Our rehabilitation clinics treat stiff hands after surgery and lend equipment for use at home. We need a finger continuous passive motion device, worn on the forearm, that works from our existing hand controller.

1. Fit an adult left hand about 75 mm across the knuckles.
2. Move all four fingers together from straight to a full fist: 90° at the knuckle, 110° at the middle joint and 70° at the end joint.
3. Let each finger follow its own path. Don't push or pull along the finger.
4. Run a full cycle in 30 s at the fastest and 120 s at the slowest.
5. At the highest of five force settings, work against 42 N and reverse there. One stiff finger may take all of it. Stopped, the mechanism that moves the fingers must also hold 42 N (4.3 kg) hung from its middle.
6. Adjust without tools by at least 15 mm along the hand and 10 mm across it. Each finger must come free without tools.
7. Stay within 360 mm long, 155 mm wide and 130 mm high at rest with the fingers slightly bent, and weigh no more than 850 g.
8. Run on 6 V and 3 W from the controller's four AA cells, or on 5 V from its adapter. The cable ends in a ten-way latching plug to IEC 61076-3-124. The controller sets speed and force, and holds a start line high while it runs.
9. Give the patient a stop key on the device. A pressed key or a broken start line must stop the motor whatever the controller does.
10. Know the finger position at switch-on, with the hand already strapped in.
11. Work indoors in dry rooms, against skin, for several hours a day.
12. We need 1,000 a year. This is a premium product: comfort and safety come before cost.

# The design

**What the hand asks of the drive**

1. **Turn.** 90 + 110 + 70 = 270° at each fingertip, relative to the hand.
2. **Force.** The brief doesn't say where the 42 N is measured. I take it as 42 N on each end of a 20.5 mm nail saddle, a couple of 42 x 0.0205 = 0.86 N m. One finger may take all of it.
3. **Dead load.** 42 N also hangs on whatever moves the fingers, at its longest reach.

**Getting 270° round a hand**

4. **One motor for four fingers.** A motor per finger would suit item 3, but a suitable gear motor weighs 91 g, so four take 364 g of the 850 g. One motor moves a crossbar in front of the hand, and a link runs from the bar to each fingertip.
5. **Two turning stages.** A plain arm about the knuckles would have to swing 270°. The fixed arm lies 87° from the straight-finger position, so the swinging arm would end on top of it. Instead the arm swings 183°, and a lever at its tip turns another 91.5° the same way. The 4.5° over 270° is for slack in the links' cables. The bar spirals round the hand, about 52 to 70 mm from the knuckle axis.
6. **Both sides driven.** With one arm only, 42 N at mid-bar tips the lever by 42 x 0.054 = 2.3 N m, or about 450 N at each end of its 5 mm bush. So there are two arms, kept in phase by a 6 mm cross shaft. They leave 99 mm clear for the hand.

**A link that turns a fingertip without pushing it**

7. A rigid rod would force the tip along one path. Each link is a chain of 9 mm acetal segments with free joints, and two cables run above and below the pins. The cables hold the sum of the bends, so the tip turns with the bar but finds its own place.
8. The links have 6, 7, 9 and 9 segments, from little finger to index. A joint bends 60° each way, and a fist asks 57° on the modelled hand; other finger lengths are to be tried.
9. The cables run 4.0 mm from the pivots, so one stiff finger loads a cable with 0.86 / 0.004 = 215 N. The 1.2 mm UHMWPE braid holds about 800 N at a knot. Hollow screws at the tip set its tension.
10. A polycarbonate clip carries the nail saddle. Pinching its two prongs frees the finger.

**Gears inside slim arms**

11. **Fixed arm.** Module 0.8 with 20, 25, 25 and 35 teeth spans 62 mm at 1.75:1. A single idler over that distance would be 40 mm across, in an arm 26 mm wide.
12. **Swinging arm.** A 20-tooth sun stands still on the hinge axle. Two 35-tooth idlers and a 40-tooth lever gear, module 0.5, turn the lever at half the arm's rate.
13. **Torque.** The bar turns 1.5 times as fast as the arm, so the main hinge needs 0.86 x 1.5 = 1.3 N m. The motor gives 1.2 N m x 38/20 x 35/20 x 0.85 = 3.4 N m. The dead load asks most in a full fist, with the forearm tilted so that the swinging arm lies level, where the geared lever adds its share: 42 x (0.050 + 1.5 x 0.0205) = 3.4 N m.
14. **Speed.** 8.7 rpm x 20/38 x 20/35 is 15.7°/s, or 12 s for 183°.
15. **Motor bearings.** At the electronic trip the motor gives at most 1.2 x 0.25/0.5 = 0.60 N m. On a 5 mm pitch radius that is 120 N, or about 128 N with the teeth's separating force. The dead load, held at rest, asks 3.4 x 20/35 x 20/38 / 0.005 = 205 N. The gear head's bearing is rated 50 N. The motor pinion therefore stands between two bushes of its own.
16. **Gear steels.** Most gears are case-hardened 16MnCr5. The output and lever gears also carry the fits for the swinging arm and the lever, which hardening would distort, so they are 42CrMo4, bought heat-treated.
17. **Arm material.** Arms and covers are PA6-GF30. At the housing a fixed arm carries 21 N x 108 mm; its 1.4 mm floor alone, 26 mm deep, sees about 15 MPa. Moist PA6-GF30 breaks at about 110 MPa; creep under the dead load is to be tested.

**Carrying the load past the plastic housing**

18. The motor lies across the hand, which keeps the housing short and needs no bevel gears. An aluminium end plate at each end carries an arm and stands on a 3 mm aluminium foot. From the arms to the foot the working load passes through metal, and the ABS shells are covers.
19. The foot slides 10.2 mm across and 20 mm along an aluminium rail. One 32 mm knob locks both. The slide's key has 0.06 mm of play in the foot, which keeps the drive square to the hand.
20. The splint is 2 mm soft aluminium with a 3 mm foam liner. Three loop-faced straps close with hook tape.

**Stopping, and knowing where the fingers are**

21. A hollow potentiometer sits on the cross shaft. The shaft turns 183 x 1.75 = 320°, or 334° between the hard stops 4° beyond each end. Its track is 340°, so no homing is needed.
22. The controller reverses the motor on current. Separately, a comparator on the drive board trips a latch at 0.25 A, about 1.0 N m at the bar.
23. The start line loops through the stop key's flat tail. A pressed key, a torn tail or a low line clears the latch, which cuts the motor's supply and shuts the bridge.
24. Motor, sensor, key, board and socket all sit in the housing, so no wire crosses a moving joint.

**Making it at 1,000 a year**

- Injection moulding: shells, arms, covers, cheeks, caps, links, clamps, clips and strap loops. The 62 segment halves per device make 62,000 a year from one shape. The family needs fifteen moulds.
- Turning and hobbing: gears. Turning: cross shaft, axles and bush ring.
- Milling: end plates, levers and slide nut. Flat work: a laser-cut foot with a milled slot, and a pressed splint.
- Sawn stock: crossbar, rail and anchor plates. Cold heading: cable adjusters.
- Die cutting: straps, hook tape, overlay and label. Foam moulding: liner.
- Bought: gear motor, potentiometer, socket, stop key, bushes, hardened rollers as gear pins, knobs and screws.

**Assembly and service**

1. Screw the motor to one end plate, add its pinion, and screw the left arm to the same plate. Pass the cross shaft through, then fill and close the arm.
2. Build the right side on its own plate, where a driver reaches the inner screws. Two ribs hold its drive pinion in mesh until the shaft enters.
3. Before closing either side, mesh its gears with the arms in line, using the dots on the output and lever gears. Then, with the arms still in line, slide the right side onto the cross shaft, turn the sensor's collar to 173° from the straight end of its track and tighten its set screw.
4. Lay the mechanism and board in the bottom shell, plug in, close it and screw on the foot.
5. Build the links on the bar, and fix the bar with two screws. The same screws free it to change a link.
6. Rivet, screw and line the splint. Back off the knob and slide the drive on from the front.
7. To renew a cable, thread it through the closed link and knot both ends.

**Check against the brief**

1. Hand: the drive clears a 75 mm hand, with 99 mm between the arms and 87 mm between the levers' inner ends. The lined splint is about 75 mm wide inside at its front edges, which leaves nothing to spare, so the fit is to be tried on swollen hands. At 68 mm the hand would need 3.5 mm more on each side, which the 3 mm foam can't give, and would bend the sheet open.
2. Full fist: 183 x 1.5 = 274.5° at the bar. Cable slack may cost 2 to 4° at the tip in a fist, and a bar that turned only 270° would fall short by as much; to be tested. The extra 4.5° lies at the straight end, and the hollow screws set each tip 4.5° toward the fist. Further into the fist, the links would reach their 60° limit.
3. Own path: free joints and no axial drive; comfort to be tested.
4. Cycle: 23 s at 6 V. At 5 V it is 2 x 183 / (15.7 x 5/6) = 28 s, if speed falls with voltage, which leaves 2 s for both reversals; to be tested, as is the slow end. Once the cells fall below about 4.7 V, the travel alone takes over 30 s. Either the board must boost the motor's supply, or the clinics must agree to a slower cycle on worn cells. A motor gear pair of 18 and 42 teeth would take 34 s at 5 V. The faster pair needs 0.19 A over idle to reverse at the full couple, where the slower one needs 0.155 A. Whether the existing controller's limit can be raised that far is to be checked.
5. Force: torque met for the couple at the nail, which asks 1.3 N m at the main hinge; the motor gives 3.4 N m, and the latch trips at 1.5 N m. A push on the bar itself reverses the drive much sooner, in a full fist at 1.3 / 0.081 = 16 N, so the measuring point must be agreed. The five settings are to be tested. There is no brake, so holding 42 N relies on the gearing; to be tested. If it creeps, the motor needs a brake that grips without current. To let go, it may draw what the motor leaves of the 3 W at the trip, 3 - 6 x 0.25 = 1.5 W.
6. Adjustment: met, 20 mm along and 10.2 mm across. Beside the hand the arms' inner cheeks stand 100.6 mm apart. The hand strap reaches 44.1 mm from the middle on one side, and its hook tab 45.1 mm on the other, which leaves 100.6 - 44.1 - 45.1 = 11.4 mm. At the end of the slide on the tab's side only 50.3 - 45.1 - 5.1 = 0.1 mm is left, so the cheek may rub the tab there, and the tab must be made thinner. Clips free by hand.
7. Size: met, 322 x 138 x 118 mm against 360 x 155 x 130 mm. Mass: met on estimate against 850 g. I budget 660 g, but the pieces add up to nearer 730 g.
8. Supply: met, 6 V x 0.5 A = 3 W; the board works down to 3.5 V. The socket is a ten-way latching one to IEC 61076-3-124, type B; the clinics must confirm that their plug has the same coding.
9. Stop: provided in hardware; to be tested for each fault.
10. Position: met once the sensor's collar can be turned freely, with 334° of shaft travel on a 340° track. That leaves about 3° at each end, so the sensor is lined up at assembly. The cross shaft has a flat under the collar's set screw, which would pull the collar off its mark as the screw is tightened. A turned groove must take its place.
11. Dry rooms: met with overlapping lips and grease, but no seals. Life and skin contact are to be tested.
12. Volume: processes suit it. Not costed.

**Trade-offs that stay open**

- There is no slip clutch. The latch trips only a sixth above the reversing couple, and a single link and saddle must bear that, which isn't shown yet. If the electronics fail, the motor can put over twice that on one finger, so each finger clip must let go by itself above the trip.
- Each fixed arm's cover has two round pin seats 20 mm apart. Moulding scatter may keep a few in a hundred from closing, so one seat must become a slot along the arm. The swinging arm's cover already has slots for its idler pins.

**What comes next**

The model that follows has neither a clip that lets go by itself nor a brake, and its cross shaft still has the flat under the sensor's screw. All five steps hold up its release.

1. Work out the clip's release and the strength of link and saddle, and test both on a dummy finger.
2. Check that the existing controller can reverse at 0.19 A over idle.
3. Hang 42 N on the gearing and decide on the brake.
4. Replace the flat under the sensor's screw with a turned groove.
5. Slot one pin seat in the fixed arms' cover, and thin the hook tab.

design.py (build123d, millimetres) builds the pieces and their assembly, and ends with product, the parts list, where each made piece names the folder of its shop programs. Its other words: bodies: what moves as one, the first standing still; joins: how the copies of a body hold; joints: a tree, each at 0 in the pose drawn; stops: copies that meet at the end of a range; loops: pins that close a linkage; couples: gears, screws, belts and cables; cables: drawn only; order: each copy with the way it comes from, and how far; show: about six seconds of the product at work; stands: false if it is held, hung or bolted down; mounted: what a wall, door or bench holds; yearly: how many are made in a year; spec: the ratings, loads, sizes and flows of such a product; drives: what moves each axis; tools: tool points with their payload. Part 1 of 3:

FILE: design.py
"""Finger mover for continuous passive motion: splint, geared drive and four segmented finger links."""

import math
from functools import cache
from itertools import accumulate

from build123d import *


# x runs across the hand, y toward the fingertips, z out of the back of the hand.
# A heading is an angle from +y toward +z. A level is a distance from the middle of the hand.
LEFT, RIGHT = -1, 1
SIDES = (LEFT, RIGHT)
DRAFT, LEAST_DRAFT = 1, 0.6
SLIP = 0.04  # comes off a shaft that slides in its hole
LOOSE = 0.1  # play where a moulded or drawn face slides on
TIGHT = 0.03  # comes off a moulded hole that grips; what it grips is shut in at both ends

# Main axes
HINGE = (0, 50)  # y and z of the knuckle axis
ARM_HEADING = 137  # the fixed arms, from the knuckle axis to the housing
SWING_HEADING = 13
SWING_TRAVEL = 183  # turns the bar 274.5 degrees, as the cables may lose up to 4 of them
LEVER_LENGTH = 20.5
REVERSING_FORCE = 42  # newtons, at the highest of five settings
REVERSING_COUPLE = REVERSING_FORCE * LEVER_LENGTH / 1000  # N m; a link passes a couple, and this one puts that force on each end of a nail's saddle

# Gears, as module and teeth
MOTOR_PINION, TRANSFER_WHEEL = (0.5, 20), (0.5, 38)
DRIVE_PINION, ARM_IDLER, OUTPUT_GEAR = (0.8, 20), (0.8, 25), (0.8, 35)
SUN_GEAR, SWING_IDLER, LEVER_GEAR = (0.5, 20), (0.5, 35), (0.5, 40)
ARM_TRAIN = (OUTPUT_GEAR, ARM_IDLER, ARM_IDLER, DRIVE_PINION)
SWING_TRAIN = (SUN_GEAR, SWING_IDLER, SWING_IDLER, LEVER_GEAR)
PRESSURE_ANGLE, BACKLASH = 20, 0.05
ARM_GEAR_W, SWING_GEAR_W, TRANSFER_W = 3, 2.5, 6
GEAR_FLOAT, GEAR_EDGE = 0.15, 0.3
SHAFT_D, SHAFT_FLATS = 6, 4.5
PIN_D, PIN_BORE, PIN_PRESS, PIN_EDGE = 6, 6.05, 0.07, 0.2  # the rollers are never over size; the bore is a polymer bush's once it is pressed in
BUSH_D, BUSH_L, BUSH_OVERSIZE, POLYMER_OVERSIZE = 8, 6, 0.04, 0.08  # bushes are sold larger than their reamed seats
MOTOR_BUSH_D, MOTOR_BUSH_L, RING_L, LEVER_BUSH_L = 5.5, 3, 3.4, 5
PINION_HUB_L, PINION_BUSH_L, PINION_BOSS_D = 3.3, 2.5, 10  # the motor pinion's hub runs in a bush in the arm's cover
PINION_MOUTH_D = 6.4  # the drive pinion's funnel, wider than the cross shaft
JOURNAL_D, JOURNAL_BUSH_D, JOURNAL_BUSH_L = 4, 5.5, 2  # the cross shaft's ends run in the covers
SHAFT_BUSH_L, PILOT_L, BUSH_SHOULDER_D = 4, 5, 6.8
OUTPUT_HUB_D, OUTPUT_SPIGOT_D, OUTPUT_SPIGOT_L, OUTPUT_SCREW_R = 19, 10, 1.4, 7.5
KEY_D, KEY_FLATS, TRANSFER_HUB_D = 13, 10, 9
WHEEL_HOLES = (6, 2.5, 6)  # count, diameter and radius of the lightening holes
DRIVE_PEG_D, DRIVE_PEG_L, DRIVE_PEG_R, DRIVE_PEG_ANGLES = 3, 3, 7, (-140, -100, -20, 20, 100)  # uneven, so that the output gear fits its arm one way only
# Timing: both sides are meshed with the swinging arm in line with the fixed arm, the cross shaft's flats along it, and each dot toward its idler
DOT_D, DOT_DEPTH, OUTPUT_DOT_R, LEVER_DOT_R, LEVER_DOT_DS = 1.5, 0.3, 11, 8, {LEFT: 1, RIGHT: 1.5}


def stations(train):
    """Where the gears of a straight train stand, from its first."""
    return [0, *accumulate(a[0] * (a[1] + b[1]) / 2 for a, b in zip(train, train[1:]))]


def tip_radius(gear):
    return gear[0] * (gear[1] + 2) / 2


ARM_STATIONS, SWING_STATIONS = stations(ARM_TRAIN), stations(SWING_TRAIN)
SHAFT_AT, SWING_LENGTH = ARM_STATIONS[-1], SWING_STATIONS[-1]
MOTOR_AT = SHAFT_AT + stations((TRANSFER_WHEEL, MOTOR_PINION))[-1]

# Levels of the arms' faces
COVER_OUT, COVER_IN, ARM_FLOOR, ARM_IN = 68.7, 65.8, 62.4, 61
SWING_OUT, SWING_FLOOR, SWING_RIM, SWING_IN = 60.8, 58.4, 55.6, 53.5
CHEEK_OUT, CHEEK_IN = 53.3, 50.3
LEVER_OUT, LEVER_IN, FORK_OUT, FORK_IN = 55.5, 52, 51.8, 49.6
DRUM_SHOULDER, DRUM_FLOOR, DRUM_IN = 64.6, 55.5, 54
ARM_GEAR_LEVEL, SWING_GEAR_LEVEL, TRANSFER_LEVEL = ARM_FLOOR + 0.2, SWING_RIM + GEAR_FLOAT, DRUM_FLOOR + 0.2

# Fixed arms
ARM_LENGTH, ARM_W, ARM_WALL, HUB_R, HUB_ROOM_R, DRUM_R = 75, 26, 1.5, 17.5, 15.5, 15
COVER_EDGE, CAP_D, CAP_T, CAP_PEG_D, CAP_PEG_L = 1, 21, 0.8, 2.5, 3
BRIDGE_FROM, BRIDGE_TO, BRIDGE_GAP, BRIDGE_RELIEF = 13.5, 27, 0.3, 0.7
BRIDGE_POCKET, BRIDGE_POCKETS = (5.6, 2.6), [(22.4, 5.6), (22.4, -5.6)]
BRIDGE_CORE_D, BRIDGE_CORES = 2.5, [(17.8, 10), (17.8, -10)]
CHEEK_SCREWS = [(22.4, 9), (22.4, -9)]
COVER_BOSSES = [(34, 9), (34, -9)]
COVER_SCREW, GREASE_HOLE, GREASE_D = (84.5, 0), (70.5, 0), 3.5
DISH_FROM, DISH_TO, DISH_W, DISH_DEPTH = 77, 86.8, 7, 0.6  # the oval hollow round the cover's screw
ARM_SCREWS = [(MOTOR_AT, 8.8), (MOTOR_AT, -8.8)]
PILOT_D, MOTOR_PILOT_L = 10.5, 1.5
NEST_PLAY, NEST_WALL, NEST_FROM, NEST_TO = 0.2, 1.4, 25, 115  # two curved ribs round the right drive pinion, between these angles from the arm's end
ARM_PIN_L, ARM_PIN_FROM, PIN_BOSS_D, PIN_BOSS_TO, PIN_CORE_D = 8, 59.8, 9.5, 58.9, 4
AXLE_HEAD_D, AXLE_HEAD_FLATS, AXLE_HEAD_T, AXLE_END = 12, 8, 0.6, 51.8
SMALL_SCREW_D, SMALL_PITCH, SMALL_BOSS_D, SMALL_PILOT_D, SMALL_PASS_D, SUNK_HEAD_D = 1.8, 0.7, 4.4, 1.5, 2, 3.4  # countersunk screws for plastics
SWING_SINK, FORK_SINK = 0.1, 0.8  # how far their heads lie under the face
PILOT_HOLE_D, SCREW_PASS_D = 1.8, 2.4  # for ST2.2 screws
M2_PASS_D, M2_SUNK_D, M25_PASS_D, M25_SUNK_D, M3_PASS_D, M3_SUNK_D = 2.2, 4.5, 2.7, 5.6, 3.4, 6.7  # ISO 10642 heads

# Swinging arms, levers and crossbar
SWING_W, SWING_HUB_R, HEAD_R, GEAR_GAP = 21.5, 17.3, 12.2, 0.35
NECK_W, NECK_L = 28, 30  # the neck meets the bridge 4 degrees past either end of the travel: the hard stop
SWING_SCREWS, HUB_SCREW = [(22.5, 8.3), (22.5, -8.3)], (-13.6, 0)
FORK_SCREWS, FORK_FROM, FORK_TO, FORK_R = [(39.4, 8.2), (39.4, -8.2)], 36.4, 41.8, 11
PIN_SEAT, SCREW_SEAT, SWING_PIN_L, LEVER_PIN_L = 59.95, 60.3, 6, 9  # the levels of the blind holes in the swinging arm, and its pins
KEY_END, COVER_BOSS_D, COVER_BOSS_TO, PIN_LIP = 53, 9, 53, 0.4
PIN_FLOAT = 0.2  # each way along the arm, for the idlers' pins in the swing cover's slots
LEVER_HUB_R, LEVER_TAPER, LEVER_TIP_R, LEVER_BLEND_R = 10.6, 11, 2.5, 2.2
SADDLE_W, SADDLE_FLOOR, SADDLE_EDGE = 10, 4, 0.8
SADDLES = {LEFT: (-LEVER_OUT, -42.5), RIGHT: (45, 59)}  # x of the ends of the channels that take the bar
BAR_SCREWS = (-46.5, 50.5)
BAR, BAR_FROM, BAR_TO = 6, SADDLES[LEFT][0], SADDLES[RIGHT][1]

# Housing; its own origin is the centre of the barrel, on the parting
HOUSING = (-55.5, 101)
HOUSING_FROM, HOUSING_TO, BARREL_R, FRONT, BOTTOM, WALL = -54, 65, 16, 22.5, -17, 2
CROWN_CENTRE, CROWN_R, CROWN_STEP, LEAN = (3, -38.2), 55, -0.5, 1.5
CORNER_RADII = {"top front": 3, "bottom front": 6, "bottom rear": 7}
BLOCK_X, BLOCK_FRONT_W, BLOCK_REAR_W, BLOCK_REAR, BLOCK_BOTTOM = -3, 49, 39, -30, -8.5
BLOCK_CORNER, BLOCK_EDGE = 2, 1.2
BLOCK_SLOPE_FROM, BLOCK_SLOPE = 2, 30  # the rear face leans in above this height
LIP_H, LIP_INSET, GROOVE_INSET, END_WALL, RIB = 1.2, 1.05, 1.1, 1.6, 1.2
SHELL_SCREWS = [(-42, 17.2), (44, 17.2), (44, -9)]
BOARD_SCREWS = [(BLOCK_X - 13.5, -23.3), (BLOCK_X + 13.5, -23.3)]
SHELL_SEAT, SHELL_WELL_D, SHELL_WELL_WALL, SHELL_BOSS_D = -4, 4.5, 1.1, 4.4
FOOT_SCREWS = [(x, y) for x in (-17, 17) for y in (-8, 14)]
INSERT_D, INSERT_L, INSERT_BOSS_D = 4, 4, 7.4
STOP_KEY, STOP_KEY_D, STOP_KEY_T, STOP_KEY_RISE, TAIL_SLOT = (4, -9), 10, 0.5, 1.2, (4.6, 3.4)
OVERLAY_R, OVERLAY_CORNERS, FILM = 10, (13.5, 10.5), 0.3
LABEL, LABEL_AT = (64, 9.5), (3, 5.6)

# End plates, gear motor and position sensor
PLATE_T, TONGUE_T, PLATE_GAP = 4, 2, 0.1
PLATE_X = {LEFT: -DRUM_IN, RIGHT: ARM_IN - PLATE_T}
MOTOR_D, GEARHEAD_L, MOTOR_L, MOTOR_BOSS_D, MOTOR_BOSS_L, MOTOR_PCD, MOTOR_THREAD_L = 22, 37, 26, 12, 2, 17, 3
MOTOR_SHAFT_D, MOTOR_SHAFT_FLAT, MOTOR_SHAFT_L, MOTOR_FLAT_L, TERMINAL_R = 4, 3.5, 12, 6.3, 6
SENSOR_R, SENSOR_T, SENSOR_GAP, ROTOR_D, COLLAR_D, COLLAR_L, SENSOR_FLAT = 6, 4.5, 0.5, 8, 10.5, 4, 0.4
SENSOR_EAR = (5, -11.2)  # from the cross shaft, along and across the arm
SENSOR_X = PLATE_X[RIGHT] - SENSOR_GAP - SENSOR_T
SET_SCREW_X = SENSOR_X - COLLAR_L / 2
SOLE, SOLE_SCREW_Y, SOLE_THREAD_L, SOLE_DRILL_L = (-9, 17.5), (-6, 15.5), 3.8, 4.9  # each plate stands on the foot, so that the shells carry no working load
SOLE_NOTCH, SOLE_NOTCH_TOP, SOLE_GAP = (-12.5, 20.2), -10, 0.25

# Drive board, in the housing's coordinates
BOARD_T, BOARD_FRONT, BOARD_GAP, BOARD_CORNER = 1.6, -12.6, 0.5, 1.5
SOCKET, SOCKET_WAYS, SOCKET_PITCH = (8.9, 9.6, 4.2), 10, 0.5  # width, depth and height of the steel shell; IEC 61076-3-124
SOCKET_AT = (0, BLOCK_REAR + SOCKET[1] / 2)  # its mouth is flush with the wall
SOCKET_LEGS, SOCKET_LEG_D, SOCKET_HOLE_D = [(x, y) for x in (-4, 4) for y in (-0.8, 3)], 0.8, 1
HEADERS = {"Motor": ((-1.6, -16), 2), "Sensor": ((11.3, -16), 3)}  # JST SH: place and ways
HEADER_T, HEADER_H, PLUG_H = 2.9, 4.25, 5
KEY_SOCKET, KEY_SOCKET_AT = (6, 3, 4.4), (4.6, -16)
TAIL_WAYS, TAIL_PITCH, TAIL_W, TAIL_T, TAIL_GRIP = 3, 1, 4, 0.3, 3  # the stop key's tail ends as a 1 mm pitch FFC

# Finger links
FINGERS, LINK_X = ("little", "ring", "middle", "index"), (-28, -6, 16, 38)
LINK_HEADINGS = (  # of each segment, from the clamp outward
    (-40, -69, -91, -108, -118, -129),
    (-19, -30, -48, -72, -97, -118, -130),
    (-17, -19, -22, -34, -51, -65, -89, -113, -129),
    (-23, -26, -32, -42, -54, -70, -97, -122, -136),
)
TIP_HEADING, SEGMENT_BEND = -144.5, 60  # a joint bends until the cable guides meet; a full fist asks 57 degrees
LINK_SLIDES = ((-10, 8.4), (-8.4, 8.5), (-8.5, 8.5), (-8.5, 2.5))  # until a link meets its neighbour or a lever's saddle
LINK_BENDS = {  # at an angle of the main hinge, how each finger bends the joints of its link; the last joint takes what is left of the sum
    -37: ((43, 32, 30, 25, 15, 2), (33, 21, 20, 20, 17, 13, 8), (29, 15, 14, 13, 12, 11, 11, 11, 10), (26, 16, 16, 17, 16, 15, 12, 10, 7)),
    60: ((20, 17, 14, 14, 18, 25), (3, 8, 14, 20, 24, 25, 24), (-14, -7, 3, 15, 24, 29, 30, 26, 20), (-12, -6, 4, 15, 24, 29, 29, 25, 19)),
    120: ((-17, 1, 23, 39, 42, 33), (-25, -7, 17, 38, 47, 40, 23), (-31, -17, 4, 25, 42, 48, 42, 26, 8), (-30, -15, 5, 25, 42, 47, 41, 25, 7)),
    146: ((-51, 19, 56, 55, 55, 5), (-51, -1, 52, 57, 57, 28, -1), (-42, -21, 14, 51, 57, 51, 27, 5, -2), (-44, -16, 15, 47, 57, 54, 26, 4, -4)),
}
PITCH, SEGMENT_W, SEGMENT_H, CHEEK_H, DISC_R, TONGUE_W, SEGMENT_GAP = 9, 9, 9.8, 8.2, 5, 4.6, 0.2
# Each tongue is a pulley, and a guide of the same radius dips both cables between the pulleys: what one cable gives at a joint, the other takes
PULLEY_R, CABLE_D, CABLE_OFFSET, CABLE_WAY_W, CABLE_BORE = 3.4, 1.2, 3, 1.4, 1.3
FERRULE_D, FERRULE_L, KNOT_D, KNOT_L = 4, 1, 3.4, 3
PIVOT_D, PIVOT_L, PIVOT_CORE_D, PIVOT_HOLE_L, PIVOT_SHIFT = 4, 1.3, 1.8, 1.35, 0.08  # the hole's play lies behind the pin, which the cables draw forward
PEG_AT, PEG_D, PEG_L, PEG_HEAD_D, PEG_HEAD_T = (5.3, 0.95), 1.4, 1.5, 2.2, 0.6  # each half's peg is staked hot in the other's counterbore
CLAMP_FRONT, CLAMP_BACK, CLAMP_TOP, CLAMP_BOTTOM, CLAMP_STEP, CLAMP_CORNER = 9, -4.2, 5.5, -6.5, -3.3, 0.8
CLAMP_EAR_TOP, CLAMP_EAR_R = 4.5, 3.2
CLAMP_PIVOT, CLAMP_SLIT, CLAMP_SCREW_X, CLAMP_NUT, CLAMP_NUT_Y = (14.3, -0.5), 1, -6.2, (4.1, 1.7), -3.4
CLAMP_PLAY, THUMB_D, THUMB_H, THUMB_L = 0.15, 5.5, 3, 10
END_H, END_ROOT, END_SHOULDER, END_SPIGOT, END_LEG_T, END_BEAD, END_BEAD_W, END_BEAD_L = 10.4, 5, 9, 8, 1.2, 0.8, 6, 1.8
# Each cable is tensioned by a hollow screw, which is backed out of the anchor plate against the cable's knot
ANCHOR_L, ANCHOR_W, ANCHOR_T, ANCHOR_PEG_D, ANCHOR_PEG_L = 10.2, 5, 2.5, 1.2, 1.8
ADJUSTER_D, ADJUSTER_PITCH, ADJUSTER_L, ADJUSTER_FLATS, ADJUSTER_HEAD_T, ADJUSTER_MOUTH_D = 2.5, 0.45, 5, 3.5, 1.5, 1.9
ADJUSTER_OUT, ADJUSTER_ROOM = 1, 2.2  # the gap under its head, which is set from 0.5 to 3; the pocket for its tip
LATCH_L, LATCH_W, LATCH_WALL, SLOT_WALL, SLOT_LEAD = 8, 13.5, 1.8, 2.5, 0.6
BLADE_Y, BLADE_T, BLADE_TIP_T, BLADE_TAPER, CLIP_RIB = -9.2, 4.4, 2.6, 2.5, (2, 8)
STEM_W, STEM_TIP_W, PRONG_GAP, PRONG_T, PRONG_TIP, PRONG_ROOT, BARB = 6, 4, 0.7, 1.3, 1.4, 19, 0.5  # the stem stops a pinched prong at 1.2% strain
BLADE_W = STEM_W + 2 * (PRONG_GAP + PRONG_T)
CLIP_BASE, CLIP_R, CLIP_T, CLIP_WRAP, CLIP_BACK, GUSSET_H = 21.5, 10.6, 2, 40, 4.5, 2.5
CLIP_FORE = LEVER_LENGTH - CLIP_BACK  # the saddle is as long as a lever

# Splint. A row is y, the height and half width of the spine, then x and z of the spine's foot, the shoulder and the knee, and x at the hem.
SPLINT_TOP, SPLINT_T, LINER_T, SPLINT_HEM, SPLINT_STEP = 75, 2, 3, 12, 7.5
SPLINT_ROWS = [
    (10, SPLINT_TOP, 23.5, 31.5, 71.5, 37.5, 66, 44, 52, 45.5),
    (-16, SPLINT_TOP, 23.5, 31.5, 71.5, 37.5, 66, 44, 52, 45.5),
    (-54, SPLINT_TOP, 16, 19.5, 74, 23, 72, 35, 53.5, 37),
    (-101, SPLINT_TOP, 16, 19.5, 74, 23, 72, 35, 53.5, 37),
    (-115, 75.5, 15, 22, 66, 26, 61, 32, 49, 34),
    (-130, 77.5, 17, 24.5, 63, 30.5, 59.5, 35.5, 47.5, 37),
    (-152, 80.5, 20, 26, 69.5, 29.8, 68, 38.3, 51, 39),
    (-192, 82.5, 24, 26.5, 73, 28.8, 70, 38.3, 51, 39),
    (-222, 82.5, 24, 26.5, 73, 28.8, 70, 38.3, 51, 39),
]
SPLINT_SIDE = [(0, 95, 0), (0, 54, 8), (-40, 56, 10), (-52, 42, 8), (-99, 42, 7), (-115, 70, 5), (-139, 33, 16), (-215, 35, 13), (-207, 58, 25), (-196, 72, 18), (-196, 95, 0)]  # y, z, radius
LINER_PROUD = 2.5
LOOP_SEATS = {"wrist": (-76, 26.5, 66.6, 33), "forearm": (-170, 32.3, 63, 26.5)}  # y, x and z of the rivet, and the lean of the shell there
LOOP_T, LOOP_FRAME_T, LOOP_NOSE_R, LOOP_W, LOOP_SLOT_W = 2.2, 3.5, 9, 46, 38.5
LOOP_FRAME_FROM, LOOP_SLOT_FROM, LOOP_SLOT_TO, LOOP_EDGE = 16, 20, 24.5, 1.4
RIVET_D, RIVET_CAP_D, RIVET_CAP_H, RIVET_FOOT_D, RIVET_FOOT_T, RIVET_STEM_D, RIVET_PRESS = 4, 9, 1.4, 8, 0.8, 3, 0.08
WEBBING_T, STRAP_W, SEWN_L, HOOK_L = 1, 38, 12, 40  # the straps have a loop face, on which a sewn hook tape closes anywhere
STRAP_RUNS = {"wrist": (29, 21, 14), "forearm": (2, 10, 18)}  # z of the underside, lean of the flanks, radius between them
HAND_STRAP_FRONT, HAND_STRAP_W, HAND_STRAP_X, HAND_STRAP_BOTTOM, HAND_STRAP_RADII = 5, 20, 43.1, 33, (22, 14)
HAND_STRAP_SWEEP = (12, 1.5, 16.5)  # it sweeps back over its upper bend, side and lower bend, to cross the palm behind the crease
HOOK_TAB_END, HOOK_TAB_LAP, HOOK_TAB_SEAM = -6, 60, 24  # x of the tab's free end; degrees of the bend over which it hooks, and is sewn

# Mount
RAIL_FROM, RAIL_TO, RAIL_W, RAIL_H, RAIL_BASE, RAIL_LIP, RAIL_ROOM, RAIL_SLOT = -101, -16, 27, 6, 2.4, 1.4, 18, 12.2
RAIL_TOP, RAIL_EDGE, RAIL_SCREW_Y, SHEET_PASS_D, BUTTON_HEAD_D = SPLINT_TOP + RAIL_H, 0.4, (-90, -24), 2.9, 4.7
MOUTH_L, MOUTH_Z, MOUTH_DEPTH, NUT_LEAD = 15, 3, 2.5, 0.6  # the funnel in the rail's front end, and the chamfer under the nut's heel
KNOB_Y, KNOB_D, KNOB_H, KNOB_THREAD, KNOB_PITCH, KNOB_L, KNOB_LIFT = -88, 32, 6, 5, 0.8, 8, 2
NUT_REAR, NUT_PADS, NUT_WAIST, NUT_WAIST_R, NUT_T, NUT_KEY, NUT_PLAY = -4, (12, 18), 6, 7, 1.9, 8, 0.2
KEY_PLAY, KEY_CORNER = 0.06, 1.2  # the nut's key in the foot's milled slot keeps the drive square to the rail
KEEPER_L, KEEPER_THREAD, KEEPER_WASHER, KEEPER_PLAY = 7, 4, (12, 4.3, 1), 0.3  # ISO 7093 M4
BACKWARD, ONWARD, SIDEWAYS, STOP_SLOT_W = 3, 17, 5.1, 6  # sideways, the inner cheeks stop short of the hand strap and its tab
RAIL_STOP_Y = KNOB_Y + NUT_REAR - BACKWARD - BUTTON_HEAD_D / 2
STOP_SLOT = (KNOB_Y - BACKWARD, KNOB_Y + ONWARD - (STOP_SLOT_W - KNOB_THREAD) / 2)  # the knob's tip runs in it, until it is screwed back by KNOB_LIFT
FOOT_T, FOOT_FRONT, FOOT_REAR, FOOT_FRONT_W, FOOT_REAR_W, FOOT_CORNER = 3, 23.5, -41, 48, 36, 4
FOOT_WINDOW, FOOT_WAIST = (-10, 10, -11, 16), -22
WING_ROOT, WING_FRONT, WING_GAP, WING_CORNER = 29, 18.3, 0.2, 1.5  # the foot's wings reach under both end plates, and stop short of the arms


# ---------------------------------------------------------------- helpers

def along(point, heading, distance, across=0):
    a = math.radians(heading)
    return point[0] + distance * math.cos(a) - across * math.sin(a), point[1] + distance * math.sin(a) + across * math.cos(a)


def rise(sketch, start, end, draft=0, mode=Mode.ADD):
    """Extrudes a sketch from one height to another; with draft it narrows on the way."""
    extrude(Plane.XY.offset(start) * sketch, amount=abs(end - start), dir=(0, 0, end - start), taper=draft, mode=mode)


def rounds(points, d, start, end, draft=0, mode=Mode.ADD):
    """Round bosses, or with Mode.SUBTRACT holes, from one height to another."""
    for x, y in points:
        with Locations(Plane((x, y, start), z_dir=(0, 0, end - start))):
            h, base = abs(end - start), (Align.CENTER, Align.CENTER, Align.MIN)
            if draft:
                Cone(d / 2, d / 2 - h * math.tan(math.radians(draft)), h, align=base, mode=mode)
            else:
                Cylinder(d / 2, h, align=base, mode=mode)


def holes(points, d, start, end, draft=0):
    rounds(points, d, start, end, draft, Mode.SUBTRACT)


def sunk_holes(points, d, head, face, end):
    """Holes that are countersunk 90 degrees at one face."""
    holes(points, d, face, end)
    holes(points, head, face, face + math.copysign((head - d) / 2, end - face), 45)


def screw_seats(points, face, end, sink=0):
    """For the small countersunk screws, whose heads may lie under the face."""
    seat = face + math.copysign(sink, end - face)
    if sink:
        holes(points, SUNK_HEAD_D + 0.2, face, seat)
    sunk_holes(points, SMALL_PASS_D, SUNK_HEAD_D, seat, end)


def ring_of(count, radius, start=0):
    return [along((0, 0), start + k * 360 / count, radius) for k in range(count)]


def double_d(d, flats):
    with BuildSketch() as section:
        Circle(d / 2)
        Rectangle(d + 1, flats, mode=Mode.INTERSECT)
    return section.sketch


def span(x0, x1, y0, y1, radius=0):
    with BuildSketch() as outline, Locations(((x0 + x1) / 2, (y0 + y1) / 2)):
        RectangleRounded(x1 - x0, y1 - y0, radius) if radius else Rectangle(x1 - x0, y1 - y0)
    return outline.sketch


def square(size):
    return span(-size / 2, size / 2, -size / 2, size / 2)


def nearest(shapes, point):
    return min(shapes, key=lambda s: (s.center() - Vector(point)).length)


ORIGIN = [(0, 0)]


# ---------------------------------------------------------------- gears and shafts

def teeth(gear):
    """Involute outline, with a tooth on +X."""
    module, count = gear
    pitch = module * count / 2
    base, tip, root = pitch * math.cos(math.radians(PRESSURE_ANGLE)), pitch + module, pitch - 1.25 * module
    involute = lambda r: math.tan(a := math.acos(min(base / r, 1))) - a
    half = lambda r: math.degrees((math.pi * module / 2 - BACKLASH) / (2 * pitch) + involute(pitch) - involute(r))
    at = lambda r, angle: Vector(*along((0, 0), angle, r))
    foot, edges = max(base, root), []
    for a in (k * 360 / count for k in range(count)):
        for way in (-1, 1):
            edges.append(Edge.make_three_point_arc(*(at(r, a + way * half(r)) for r in (foot, pitch, tip))))
            if foot > root:
                edges.append(Edge.make_line(at(root, a + way * half(foot)), at(foot, a + way * half(foot))))
        edges.append(Edge.make_three_point_arc(at(tip, a - half(tip)), at(tip, a), at(tip, a + half(tip))))
        edges.append(Edge.make_three_point_arc(at(root, a + half(foot)), at(root, a + 180 / count), at(root, a + 360 / count - half(foot))))
    with BuildSketch() as outline:
        add(Face(Wire(edges)))
    return outline.sketch


def lead_ins(d, start, end, edge=GEAR_EDGE):
    """Chamfers both mouths of a bore."""
    for face, way in ((start, 1), (end, -1)):
        holes(ORIGIN, d + 2 * edge, face, face + way * edge, 45)


def keyed_gear(gear, width, lightening=None, hub=(0, 0), mouth=SHAFT_FLATS + 2 * GEAR_EDGE):
    with BuildPart() as wheel:
        rise(teeth(gear), 0, width)
        if hub[1]:
            rounds(ORIGIN, hub[0], 0, -hub[1])
            chamfer(wheel.edges().group_by(Axis.Z)[0], GEAR_EDGE)
        rise(double_d(SHAFT_D, SHAFT_FLATS), -hub[1], width, mode=Mode.SUBTRACT)
        lead_ins(SHAFT_FLATS, -hub[1], width, (mouth - SHAFT_FLATS) / 2)
        if lightening:
            holes(ring_of(lightening[0], lightening[2]), lightening[1], 0, width)
    return wheel.part


def idler(gear, width):
    with BuildPart() as wheel:
        rise(teeth(gear), 0, width)
        holes(ORIGIN, BUSH_D, 0, width)
        lead_ins(BUSH_D, 0, width)
    return wheel.part


def motor_shaft_section(play=0):
    with BuildSketch() as section:
        Circle((MOTOR_SHAFT_D + play) / 2)
        with Locations((MOTOR_SHAFT_FLAT + play / 2, 0)):
            Rectangle(MOTOR_SHAFT_D, MOTOR_SHAFT_D, mode=Mode.SUBTRACT)
    return section.sketch


def make_motor_pinion():
    with BuildPart() as pinion:
        rise(teeth(MOTOR_PINION), 0, TRANSFER_W)
        rounds(ORIGIN, SHAFT_D - SLIP, 0, -PINION_HUB_L)
        chamfer(pinion.edges().group_by(Axis.Z)[0], GEAR_EDGE)
        rise(motor_shaft_section(SLIP), -PINION_HUB_L, TRANSFER_W, mode=Mode.SUBTRACT)  # room for retaining compound
        lead_ins(2 * MOTOR_SHAFT_FLAT - MOTOR_SHAFT_D, -PINION_HUB_L, TRANSFER_W)
    return pinion.part


def make_bush_ring():
    """Carries the motor's bush, and places the left arm on its plate. It is larger than the pinion, so the arm lifts off and the motor comes out."""
    return make_sleeve(MOTOR_BOSS_D - SLIP, MOTOR_BUSH_D, RING_L, GEAR_EDGE)


TRANSFER_HUB_L = ARM_GEAR_LEVEL - TRANSFER_LEVEL - TRANSFER_W - 0.05  # it bears on the drive pinion, and keeps the teeth clear of the idler


def make_transfer_wheel():
    return keyed_gear(TRANSFER_WHEEL, TRANSFER_W, WHEEL_HOLES, (TRANSFER_HUB_D, TRANSFER_HUB_L))


def make_drive_pinion():
    return keyed_gear(DRIVE_PINION, ARM_GEAR_W, mouth=PINION_MOUTH_D)


def make_sun_gear():
    return keyed_gear(SUN_GEAR, SWING_GEAR_W)


def make_arm_idler():
    return idler(ARM_IDLER, ARM_GEAR_W)


def make_swing_idler():
    return idler(SWING_IDLER, SWING_GEAR_W)


OUTPUT_HUB_L, OUTPUT_SCREWS = ARM_GEAR_LEVEL - SWING_OUT, ring_of(3, OUTPUT_SCREW_R, 60)
DRIVE_PEGS, OUTPUT_DOT = [along((0, 0), angle, DRIVE_PEG_R) for angle in DRIVE_PEG_ANGLES], (-OUTPUT_DOT_R, 0)


def make_output_gear():
    end = -OUTPUT_HUB_L - OUTPUT_SPIGOT_L
    with BuildPart() as gear:
        rise(teeth(OUTPUT_GEAR), 0, ARM_GEAR_W)
        rounds(ORIGIN, OUTPUT_HUB_D, 0, -OUTPUT_HUB_L)
        rounds(ORIGIN, OUTPUT_SPIGOT_D - SLIP, -OUTPUT_HUB_L, end)
        chamfer(gear.edges().group_by(Axis.Z)[0], GEAR_EDGE)
        holes(ORIGIN, BUSH_D, end, ARM_GEAR_W)
        holes(ORIGIN, BUSH_D + 2 * GEAR_EDGE, ARM_GEAR_W, ARM_GEAR_W - GEAR_EDGE, 45)
        holes(OUTPUT_SCREWS, 2, -OUTPUT_HUB_L, ARM_GEAR_W)
        holes(DRIVE_PEGS, DRIVE_PEG_D, -OUTPUT_HUB_L, ARM_GEAR_W)
        holes([OUTPUT_DOT], DOT_D, ARM_GEAR_W, ARM_GEAR_W - DOT_DEPTH)
    return gear.part


KEY_L = SWING_GEAR_LEVEL - KEY_END


def lever_dot(side):
    """The left and the right gear are one piece, with a small dot for the left side and a large one for the right."""
    return along((0, 0), 180 - side * TIMED_LEVER, LEVER_DOT_R)


def make_lever_gear():
    with BuildPart() as gear:
        rise(teeth(LEVER_GEAR), 0, SWING_GEAR_W)
        rounds(ORIGIN, KEY_D - SLIP, 0, -KEY_L)
        chamfer(gear.edges().group_by(Axis.Z)[0], GEAR_EDGE)
        shaft_flats(KEY_FLATS, -KEY_L, 0)
        holes(ORIGIN, BUSH_D, -KEY_L, SWING_GEAR_W)
        lead_ins(BUSH_D, -KEY_L, SWING_GEAR_W)
        for side, d in LEVER_DOT_DS.items():
            holes([lever_dot(side)], d, 0, DOT_DEPTH)
    return gear.part


def shaft_flats(across, start, end):
    half = (across - SLIP) / 2
    for y0, y1 in ((half, across), (-across, -half)):
        rise(span(-across, across, y0, y1), start, end, mode=Mode.SUBTRACT)


SHAFT_SHOULDER = ARM_GEAR_LEVEL + ARM_GEAR_W
SHAFT_END = SHAFT_SHOULDER + JOURNAL_BUSH_L
SHAFT_SEATS = [(-SHAFT_END, -TRANSFER_LEVEL), (ARM_GEAR_LEVEL, SHAFT_END)]


def make_cross_shaft():
    with BuildPart() as shaft:
        rounds(ORIGIN, SHAFT_D - SLIP, -SHAFT_SHOULDER, SHAFT_SHOULDER)
        chamfer(shaft.edges().filter_by(GeomType.CIRCLE), GEAR_EDGE)
        rounds(ORIGIN, JOURNAL_D - SLIP, -SHAFT_END, SHAFT_END)
        chamfer([shaft.edges().group_by(Axis.Z)[k][0] for k in (0, -1)], GEAR_EDGE)
        for start, end in SHAFT_SEATS:
            shaft_flats(SHAFT_FLATS, start, end)
        rise(span(-3, 3, SHAFT_D / 2 - SENSOR_FLAT, SHAFT_D), SET_SCREW_X - COLLAR_L / 2, SET_SCREW_X + COLLAR_L / 2, mode=Mode.SUBTRACT)
    return shaft.part


AXLE_TOP = COVER_OUT - CAP_T
AXLE_L, AXLE_FLAT_L, AXLE_THREAD_L, AXLE_DRILL_L = AXLE_TOP - AXLE_END, SWING_FLOOR - AXLE_END, 5.5, 7


def make_hinge_axle():
    with BuildPart() as axle:
        rounds(ORIGIN, SHAFT_D - SLIP, 0, AXLE_L)
        chamfer(axle.edges().group_by(Axis.Z)[0], GEAR_EDGE)
        rounds(ORIGIN, AXLE_HEAD_D, AXLE_L - AXLE_HEAD_T, AXLE_L)
        shaft_flats(SHAFT_FLATS, 0, AXLE_FLAT_L)
        shaft_flats(AXLE_HEAD_FLATS, AXLE_L - AXLE_HEAD_T, AXLE_L)
        holes(ORIGIN, 1.6, 0, AXLE_DRILL_L)
        holes(ORIGIN, 2, 0, AXLE_THREAD_L)
        holes(ORIGIN, CAP_PEG_D, AXLE_L, AXLE_L - CAP_PEG_L - 0.5)
    return axle.part


# ---------------------------------------------------------------- arms; X runs from the knuckle axis along the arm, Z is the level

def arm_outline(hub=HUB_R, width=ARM_W):
    with BuildSketch() as outline:
        Circle(hub)
        with Locations((ARM_LENGTH / 2, 0)):
            SlotCenterToCenter(ARM_LENGTH, width)
    return outline.sketch


def drum_outline():
    """Round at the back, and flush with the housing at the front."""
    front = along((0, 0), -ARM_HEADING, HOUSING[0] + FRONT)
    with BuildSketch() as outline:
        with Locations(((SHAFT_AT + ARM_LENGTH) / 2, 0)):
            SlotCenterToCenter(ARM_LENGTH - SHAFT_AT, 2 * DRUM_R)
        with Locations(Location((front[0], -front[1]), ARM_HEADING)):
            Rectangle(20, 200, align=(Align.MIN, Align.CENTER), mode=Mode.SUBTRACT)
    return outline.sketch


def drum_room():
    with BuildSketch() as outline, Locations(((SHAFT_AT + ARM_LENGTH) / 2, 0)):
        SlotCenterToCenter(ARM_LENGTH - SHAFT_AT, ARM_W - 2 * ARM_WALL - 0.2)
    return outline.sketch


def bridge_outline(straight):
    """Its corner is set back on the side where the swinging arm stops with the fingers straight."""
    with BuildSketch() as outline:
        add(span(BRIDGE_FROM, BRIDGE_TO, 0.1 - ARM_W / 2, ARM_W / 2 - 0.1))
        add(span(BRIDGE_FROM - 1, BRIDGE_FROM + BRIDGE_RELIEF, *sorted((0, straight * ARM_W))), mode=Mode.SUBTRACT)
        Circle(HUB_R + BRIDGE_GAP, mode=Mode.SUBTRACT)
    return outline.sketch


def bridge_pockets(play=0):
    with BuildSketch() as outline, Locations(*BRIDGE_POCKETS):
        RectangleRounded(BRIDGE_POCKET[0] - play, BRIDGE_POCKET[1] - play, 0.8)
    return outline.sketch


ARM_PINS = [(s, 0) for s in ARM_STATIONS[1:3]]
SWING_PINS = [(s, 0) for s in SWING_STATIONS[1:]]


def seats(points, d, face, end):
    """Blind holes with a lead-in, for pins and bushes."""
    holes(points, d, face, end)
    holes(points, d + 2 * PIN_EDGE, face, face + math.copysign(PIN_EDGE, end - face), 45)


def pinion_nest():
    """Keeps the right drive pinion in mesh and on its axis, until the cross shaft enters it."""
    centre, inside = (SHAFT_AT, 0), tip_radius(DRIVE_PINION) + NEST_PLAY
    with BuildSketch() as ribs:
        with Locations(centre):
            Circle(inside + NEST_WALL)
            Circle(inside, mode=Mode.SUBTRACT)
        Polygon(centre, along(centre, NEST_FROM, ARM_W), along(centre, NEST_TO, ARM_W), align=None, mode=Mode.INTERSECT)
        mirror(about=Plane.XZ)
    return ribs.sketch


def fixed_arm(drum):
    """A tray for the gear train. The left one is deepened to a drum for the motor's gear pair."""
    floor, back = (DRUM_FLOOR, DRUM_IN) if drum else (ARM_FLOOR, ARM_IN)
    with BuildPart() as arm:
        rise(arm_outline(), DRUM_SHOULDER, COVER_IN)
        rise(arm_outline(), DRUM_SHOULDER, ARM_IN, DRAFT)
        if drum:
            rise(drum_outline(), DRUM_SHOULDER, DRUM_IN, DRAFT)
            rise(drum_outline(), DRUM_SHOULDER, COVER_IN - 0.2, 40)
        rise(bridge_outline(1 if drum else -1), ARM_IN, CHEEK_OUT, LEAST_DRAFT)
        rounds(ARM_PINS, PIN_BOSS_D, ARM_IN, PIN_BOSS_TO, DRAFT)
        rise(arm_outline(HUB_ROOM_R, ARM_W - 2 * ARM_WALL), COVER_IN, ARM_FLOOR, LEAST_DRAFT, Mode.SUBTRACT)
        if drum:
            rise(drum_room(), ARM_FLOOR, DRUM_FLOOR, LEAST_DRAFT, Mode.SUBTRACT)
        rise(bridge_pockets(), CHEEK_OUT, ARM_IN - 0.2, DRAFT, Mode.SUBTRACT)
        holes(BRIDGE_CORES, BRIDGE_CORE_D, CHEEK_OUT, ARM_IN - 0.2, DRAFT)
        holes([(BRIDGE_POCKETS[0][0], 0)], PIN_CORE_D, CHEEK_OUT, PIN_BOSS_TO - 0.5, DRAFT)
        rounds([COVER_SCREW], SMALL_BOSS_D + 0.2, floor, COVER_IN, LEAST_DRAFT)
        rise(span(COVER_SCREW[0], ARM_LENGTH + ARM_W / 2 - 1, -1.6, 1.6), floor, COVER_IN, LEAST_DRAFT)
        # two pilots place the arm on its end plate; on the left, the bush ring is one of them
        rounds([(SHAFT_AT, 0)], PILOT_D - LOOSE, back, floor - PILOT_L + 0.5)
        rounds([(SHAFT_AT, 0)], PILOT_D - LOOSE, floor - PILOT_L + 0.5, floor - PILOT_L, 30)
        if not drum:
            rounds([(MOTOR_AT, 0)], MOTOR_BOSS_D - LOOSE, back, back - MOTOR_PILOT_L)
            rise(pinion_nest(), floor, ARM_GEAR_LEVEL + ARM_GEAR_W, LEAST_DRAFT)
        holes([(SHAFT_AT, 0)], BUSH_D - TIGHT, floor, floor - SHAFT_BUSH_L)
        holes([(SHAFT_AT, 0)], BUSH_SHOULDER_D, floor, floor - PILOT_L)
        holes([(MOTOR_AT, 0)], MOTOR_BOSS_D - SLIP + LOOSE if drum else BUSH_D, floor, back - MOTOR_PILOT_L)
        holes(ARM_SCREWS, M25_PASS_D, floor, back)
        holes(ORIGIN, OUTPUT_HUB_D + 0.6, ARM_FLOOR, ARM_IN)
        seats(ARM_PINS, PIN_D - PIN_PRESS, ARM_FLOOR, ARM_PIN_FROM)
        holes([COVER_SCREW], SMALL_PILOT_D, COVER_IN, ARM_IN - 0.2)
        holes(CHEEK_SCREWS, SMALL_PILOT_D, CHEEK_OUT, ARM_FLOOR - 0.8)
        screw_seats(COVER_BOSSES, ARM_IN, ARM_FLOOR)
    return arm.part


def make_left_arm():
    return fixed_arm(drum=True)


def make_right_arm():
    return fixed_arm(drum=False)


AXLE_SEAT_D = SHAFT_D - SLIP + LOOSE


def make_arm_cover():
    with BuildSketch() as dish, Locations(((DISH_FROM + DISH_TO) / 2, 0)):
        SlotOverall(DISH_TO - DISH_FROM, DISH_W)
    with BuildPart() as cover:
        rise(arm_outline(), COVER_IN, COVER_OUT)
        fillet(cover.edges().group_by(Axis.Z)[-1], COVER_EDGE)
        rounds(COVER_BOSSES, SMALL_BOSS_D, COVER_IN, ARM_FLOOR, DRAFT)
        holes(COVER_BOSSES, SMALL_PILOT_D, ARM_FLOOR, COVER_OUT - 0.7)
        seats(ARM_PINS, PIN_D - TIGHT, COVER_IN, ARM_PIN_FROM + ARM_PIN_L + LOOSE / 2)
        seats([(SHAFT_AT, 0)], JOURNAL_BUSH_D - TIGHT, COVER_IN, COVER_IN + JOURNAL_BUSH_L + LOOSE / 2)
        holes(ORIGIN, CAP_D + 0.2, COVER_OUT, AXLE_TOP)
        rise(double_d(AXLE_HEAD_D + 0.3, AXLE_HEAD_FLATS - SLIP + LOOSE), AXLE_TOP, AXLE_TOP - AXLE_HEAD_T, mode=Mode.SUBTRACT)  # takes the sun's torque, with the cheek
        holes(ORIGIN, AXLE_SEAT_D, COVER_IN, COVER_OUT)
        holes([GREASE_HOLE], GREASE_D, COVER_IN, COVER_OUT)
        rounds([(MOTOR_AT, 0)], PINION_BOSS_D, COVER_IN, ARM_GEAR_LEVEL, DRAFT)  # empty on the right side
        seats([(MOTOR_AT, 0)], BUSH_D - TIGHT, ARM_GEAR_LEVEL, ARM_GEAR_LEVEL + PINION_BUSH_L + LOOSE / 2)
        rise(dish.sketch, COVER_OUT, COVER_OUT - DISH_DEPTH, 30, Mode.SUBTRACT)
        screw_seats([COVER_SCREW], COVER_OUT - DISH_DEPTH, COVER_IN)
    return cover.part


def make_hinge_cap():
    with BuildPart() as cap:
        rounds(ORIGIN, CAP_D, 0, CAP_T + 0.2)
        fillet(cap.edges().group_by(Axis.Z)[-1], 0.3)
        rounds(ORIGIN, CAP_PEG_D - LOOSE, 0, -CAP_PEG_L)  # centres the cap while it is stuck on
        chamfer(cap.edges().group_by(Axis.Z)[0], GEAR_EDGE)
    return cap.part


def make_inner_cheek():
    with BuildSketch() as outline:
        Circle(HUB_R)
        add(span(0, BRIDGE_TO, -ARM_W / 2, ARM_W / 2, 1))
    with BuildPart() as cheek:
        rise(outline.sketch, CHEEK_OUT, CHEEK_IN)
        fillet(cheek.edges().group_by(Axis.Z)[0], 0.8)
        rise(bridge_pockets(0.15), CHEEK_OUT, CHEEK_OUT + 1)
        rise(double_d(AXLE_SEAT_D, SHAFT_FLATS - SLIP + LOOSE), CHEEK_OUT, AXLE_END, mode=Mode.SUBTRACT)  # keeps axle and sun from turning
        sunk_holes(ORIGIN, M2_PASS_D, M2_SUNK_D, CHEEK_IN, CHEEK_OUT)
        screw_seats(CHEEK_SCREWS, CHEEK_IN, CHEEK_OUT)
    return cheek.part


def swing_outline():
    with BuildSketch() as outline:
        Circle(SWING_HUB_R)
        add(span(0, SWING_LENGTH, -SWING_W / 2, SWING_W / 2))
        Polygon((0, -NECK_W / 2), (NECK_L, -SWING_W / 2), (NECK_L, SWING_W / 2), (0, NECK_W / 2), align=None)
        with Locations((SWING_LENGTH, 0)):
            Circle(HEAD_R)
    return outline.sketch


def make_swing_arm():
    with BuildSketch() as room:
        Circle(HUB_ROOM_R)
        for station, gear in zip(SWING_PINS, SWING_TRAIN[1:]):
            with Locations(station):
                Circle(tip_radius(gear) + GEAR_GAP)
        add(span(0, SWING_LENGTH, -5, 5))
    with BuildPart() as arm:
        rise(swing_outline(), SWING_RIM, SWING_OUT, DRAFT)
        fillet(arm.edges().group_by(Axis.Z)[-1], 0.8)
        rise(room.sketch, SWING_RIM, SWING_FLOOR, mode=Mode.SUBTRACT)
        rounds([HUB_SCREW], SMALL_BOSS_D + 0.4, SWING_FLOOR, SWING_RIM)
        rounds(DRIVE_PEGS, DRIVE_PEG_D + PIN_PRESS, SWING_OUT, SWING_OUT + DRIVE_PEG_L)  # these carry the torque; the screws only hold the gear on
        chamfer(arm.edges().group_by(Axis.Z)[-1], GEAR_EDGE)
        seats(SWING_PINS, PIN_D - PIN_PRESS, SWING_FLOOR, PIN_SEAT)
        holes([*SWING_SCREWS, HUB_SCREW, *FORK_SCREWS], SMALL_PILOT_D, SWING_RIM, SCREW_SEAT)
        holes(ORIGIN, OUTPUT_SPIGOT_D + LOOSE, SWING_FLOOR, SWING_OUT)
        sunk_holes(OUTPUT_SCREWS, M2_PASS_D, M2_SUNK_D, SWING_FLOOR, SWING_OUT)
    return arm.part


def pin_slots(points, width):
    """Their flanks take an idler's tooth forces, across the arm. Along the arm its two separating forces cancel."""
    with BuildSketch() as outline, Locations(*points):
        SlotCenterToCenter(2 * PIN_FLOAT, width)
    return outline.sketch

def make_swing_cover():
    """Flat over the idlers; at the head it steps inward to form the fork for the lever. The lever's pin places it, and the idlers' pins keep it in line."""
    head = [(SWING_LENGTH, 0)]
    with BuildSketch() as step:
        add(span(FORK_FROM, FORK_TO, -SWING_W / 2, SWING_W / 2))
        with Locations(*head):
            Circle(FORK_R, mode=Mode.SUBTRACT)
    with BuildSketch() as flat:
        add(swing_outline())
        add(span(FORK_FROM, 2 * SWING_LENGTH, -SWING_W, SWING_W), mode=Mode.SUBTRACT)
    with BuildSketch() as cheek:
        add(swing_outline())
        add(span(-SWING_W, FORK_FROM, -SWING_W, SWING_W), mode=Mode.SUBTRACT)
    with BuildPart() as cover:
        rise(flat.sketch, SWING_RIM, SWING_IN)
        rise(cheek.sketch, FORK_OUT, FORK_IN)
        fillet(cover.edges().group_by(Axis.Z)[0], 0.4)
        rise(step.sketch, SWING_IN, SWING_RIM)
        rise(step.sketch, SWING_IN, FORK_OUT)
        holes(ORIGIN, SHAFT_D + 2 * LOOSE, SWING_RIM, SWING_IN)
        rounds(head, COVER_BOSS_D, FORK_OUT, KEY_END - 0.2, DRAFT)
        rounds(SWING_PINS[1:2], COVER_BOSS_D, SWING_IN, COVER_BOSS_TO, DRAFT)
        rise(pin_slots(SWING_PINS[:2], PIN_D - TIGHT), SWING_RIM, SWING_IN + PIN_LIP, mode=Mode.SUBTRACT)
        rise(pin_slots(SWING_PINS[:2], PIN_D - TIGHT + 2 * PIN_EDGE), SWING_RIM, SWING_RIM - PIN_EDGE, 45, Mode.SUBTRACT)
        rise(pin_slots(SWING_PINS[:1], PIN_D - TIGHT), SWING_IN + PIN_LIP, SWING_IN, 45, Mode.SUBTRACT)  # a lip keeps this pin in: the cheek leaves no room for a boss
        seats(head, PIN_D - TIGHT, KEY_END - 0.2, PIN_SEAT - LEVER_PIN_L - LOOSE / 2)
        screw_seats([*SWING_SCREWS, HUB_SCREW], SWING_IN, SWING_RIM, SWING_SINK)
        screw_seats(FORK_SCREWS, FORK_IN, SWING_RIM, FORK_SINK)
    return cover.part


LEVER_TOP, SADDLE_FROM = LEVER_LENGTH + BAR / 2, LEVER_LENGTH - BAR / 2 - SADDLE_FLOOR
LEVER_TIP_Y = LEVER_HUB_R / math.cos(math.radians(LEVER_TAPER)) - LEVER_TOP * math.tan(math.radians(LEVER_TAPER))


def lever_outline():
    """X runs from the pivot to the bar, Y toward the wrist."""
    with BuildSketch() as outline:
        Circle(LEVER_HUB_R)
        Polygon((0, 0), along((0, 0), LEVER_TAPER - 90, LEVER_HUB_R), (LEVER_TOP, -LEVER_TIP_Y), (LEVER_TOP, SADDLE_W / 2), (0, SADDLE_W / 2), align=None)
        fillet(nearest(outline.vertices(), (LEVER_TOP, -LEVER_TIP_Y)), LEVER_TIP_R)
        fillet(nearest(outline.vertices(), (LEVER_TOP, SADDLE_W / 2)), SADDLE_EDGE)
        fillet(nearest(outline.vertices(), (LEVER_HUB_R, SADDLE_W / 2)), LEVER_BLEND_R)
    return outline.sketch


def saddle_outline():
    return span(SADDLE_FROM, LEVER_TOP, -SADDLE_W / 2, SADDLE_W / 2, SADDLE_EDGE)


def lever_levels(side):
    """Z of the blade's faces, of the saddle's ends and of the bar's screw; Z is 0 on the blade's left face."""
    zero = min(side * LEVER_IN, side * LEVER_OUT)
    return (0, LEVER_OUT - LEVER_IN), tuple(x - zero for x in SADDLES[side]), BAR_SCREWS[side > 0] - zero


def lever(side):
    blade, saddle, screw = lever_levels(side)
    with BuildPart() as part:
        rise(lever_outline(), *blade)
        rise(saddle_outline(), *saddle)
        rise(span(LEVER_TOP - BAR, LEVER_TOP + 1, -(BAR + LOOSE) / 2, (BAR + LOOSE) / 2), *saddle, mode=Mode.SUBTRACT)
        rise(double_d(KEY_D, KEY_FLATS), *blade, mode=Mode.SUBTRACT)
        with Locations(Plane((LEVER_TOP - BAR, 0, screw), z_dir=(1, 0, 0))):
            Hole(1, SADDLE_FLOOR + (2 if blade[0] < screw < blade[1] else 0))
    return part.part


def make_left_lever():
    return lever(LEFT)


def make_right_lever():
    return lever(RIGHT)


def make_crossbar():
    with BuildPart() as bar:
        rise(span(BAR_FROM, BAR_TO, -BAR / 2, BAR / 2), -BAR / 2, BAR / 2)
        sunk_holes([(x, 0) for x in BAR_SCREWS], M2_PASS_D, M2_SUNK_D, BAR / 2, -BAR / 2)
    return bar.part


# ---------------------------------------------------------------- housing

def in_housing(station, across=0):
    """A point of the fixed arm, as y and z of the housing."""
    y, z = along(HINGE, ARM_HEADING, station, across)
    return y - HOUSING[0], z - HOUSING[1]


def leaning(height):
    return abs(height) * math.tan(math.radians(LEAN))


def housing_section(inset):
    """Across the housing, as y and z: a barrel at the back, a crowned box in front."""
    front, rear, bottom, top = FRONT - inset, inset - BARREL_R, BOTTOM + inset, 2 * BARREL_R
    with BuildSketch() as section:
        Polygon((CROWN_STEP + inset, 0), (front, 0), (front - leaning(top), top), (CROWN_STEP + inset, top), align=None)
        with Locations(CROWN_CENTRE):
            Circle(CROWN_R - inset, mode=Mode.INTERSECT)
        Circle(BARREL_R - inset)
        add(span(-top, top, -top, 0), mode=Mode.SUBTRACT)
        Polygon((rear, 0), (rear + leaning(bottom), bottom), (front - leaning(bottom), bottom), (front, 0), align=None)
        for name, corner in (("top front", (front, BARREL_R)), ("bottom front", (front, bottom)), ("bottom rear", (rear, bottom))):
            fillet(nearest(section.vertices(), corner), CORNER_RADII[name] - inset)
    return section.sketch


def block_plan(inset):
    front, rear = BLOCK_FRONT_W / 2 - inset, BLOCK_REAR_W / 2 - inset
    with BuildSketch() as plan:
        Polygon((BLOCK_X - rear, BLOCK_REAR + inset), (BLOCK_X + rear, BLOCK_REAR + inset), (BLOCK_X + front, 3), (BLOCK_X - front, 3), align=None)
        fillet(plan.vertices().group_by(Axis.Y)[0], max(BLOCK_CORNER - inset, 1))
    return plan.sketch


def block_body(inset):
    top, knee = 2 * BARREL_R, along((BLOCK_REAR, BLOCK_SLOPE_FROM), -BLOCK_SLOPE, inset)
    with BuildSketch(Plane.YZ) as side:
        Polygon(along(knee, 90 - BLOCK_SLOPE, -top / 2), (top, -top), (top, top), along(knee, 90 - BLOCK_SLOPE, top), align=None)
        with Locations(CROWN_CENTRE):
            Circle(CROWN_R - inset, mode=Mode.INTERSECT)
        fillet(nearest(side.sketch_local.vertices(), (BLOCK_REAR, BARREL_R)), max(BLOCK_CORNER - inset, 1))
    with BuildPart() as block:
        rise(block_plan(inset), 0, top, LEAN)
        extrude(side.sketch, amount=BLOCK_FRONT_W, both=True, mode=Mode.INTERSECT)
        if not inset:
            crown = block.faces().filter_by(lambda f: f.normal_at().Z > 0.3)
            fillet([e for f in crown for e in f.edges() if abs(e.center().X - BLOCK_X) > 1 or e.center().Z < BLOCK_SLOPE_FROM + 1], BLOCK_EDGE)
        rise(block_plan(inset), 0, BLOCK_BOTTOM + inset, LEAN)
    return block.part


@cache
def housing_body(inset):
    """The housing as one solid; with an inset, what lies that far under its skin, running on past both ends."""
    with BuildPart() as body:
        extrude(Plane.YZ * housing_section(inset), amount=2 * HOUSING_TO, both=True)
        add(block_body(inset))
        if not inset:
            add(slab(HOUSING_FROM, HOUSING_TO), mode=Mode.INTERSECT)
    return body.part


def slab(x0, x1, draft=DRAFT):
    """A slice of the housing's space that narrows away from the parting."""
    high = 2 * BARREL_R
    lean = high * math.tan(math.radians(draft))
    with BuildPart() as part:
        with BuildSketch(Plane.XZ):
            Polygon((x0, 0), (x0 + lean, -high), (x1 - lean, -high), (x1, 0), (x1 - lean, high), (x0 + lean, high), align=None)
        extrude(amount=-2 * BLOCK_REAR, both=True)
    return part.part


def housing_plan(inset, x0, x1):
    with BuildSketch() as plan:
        add(span(x0, x1, inset - BARREL_R, FRONT - inset))
        add(block_plan(inset))
    return plan.sketch


TONGUES = [(x + PLATE_T - TONGUE_T, x + PLATE_T) for x in PLATE_X.values()]
LIP_FROM, LIP_TO = TONGUES[0][1] + 2, TONGUES[1][0] - 2


@cache
def hollow_housing():
    with BuildPart() as shell:
        add(housing_body(0))
        add(housing_body(WALL), mode=Mode.SUBTRACT)
        for x0, x1 in TONGUES:
            add(slab(x0 - 0.17, x1 + 0.17, 0.55) & housing_body(GROOVE_INSET), mode=Mode.SUBTRACT)
    return shell.part


def socket_window():
    return span(SOCKET_AT[0] - SOCKET[0] / 2 - 0.3, SOCKET_AT[0] + SOCKET[0] / 2 + 0.3, BLOCK_REAR - 1, SOCKET_AT[1])


def key_plane():
    """On the crown, under the stop key."""
    y = STOP_KEY[1] - CROWN_CENTRE[0]
    z = math.sqrt(CROWN_R**2 - y**2)
    return Plane((*STOP_KEY, CROWN_CENTRE[1] + z), x_dir=(1, 0, 0), z_dir=(0, y, z))


TAIL_AT = (STOP_KEY[0], STOP_KEY[1] - 6.3)  # the key's tail passes this slot, which the overlay covers


def end_wall_outline():
    """What closes the right end in front of the arm, as y and z."""
    high, clear = 2 * BARREL_R, -ARM_W / 2 - 0.4
    with BuildSketch(Plane.YZ) as corner:
        Polygon(in_housing(SHAFT_AT - 10, clear), (FRONT, high), in_housing(ARM_LENGTH + 20, clear), align=None)
        add(span(-high, high, -high, LIP_H + 0.5), mode=Mode.SUBTRACT)
    return corner.sketch
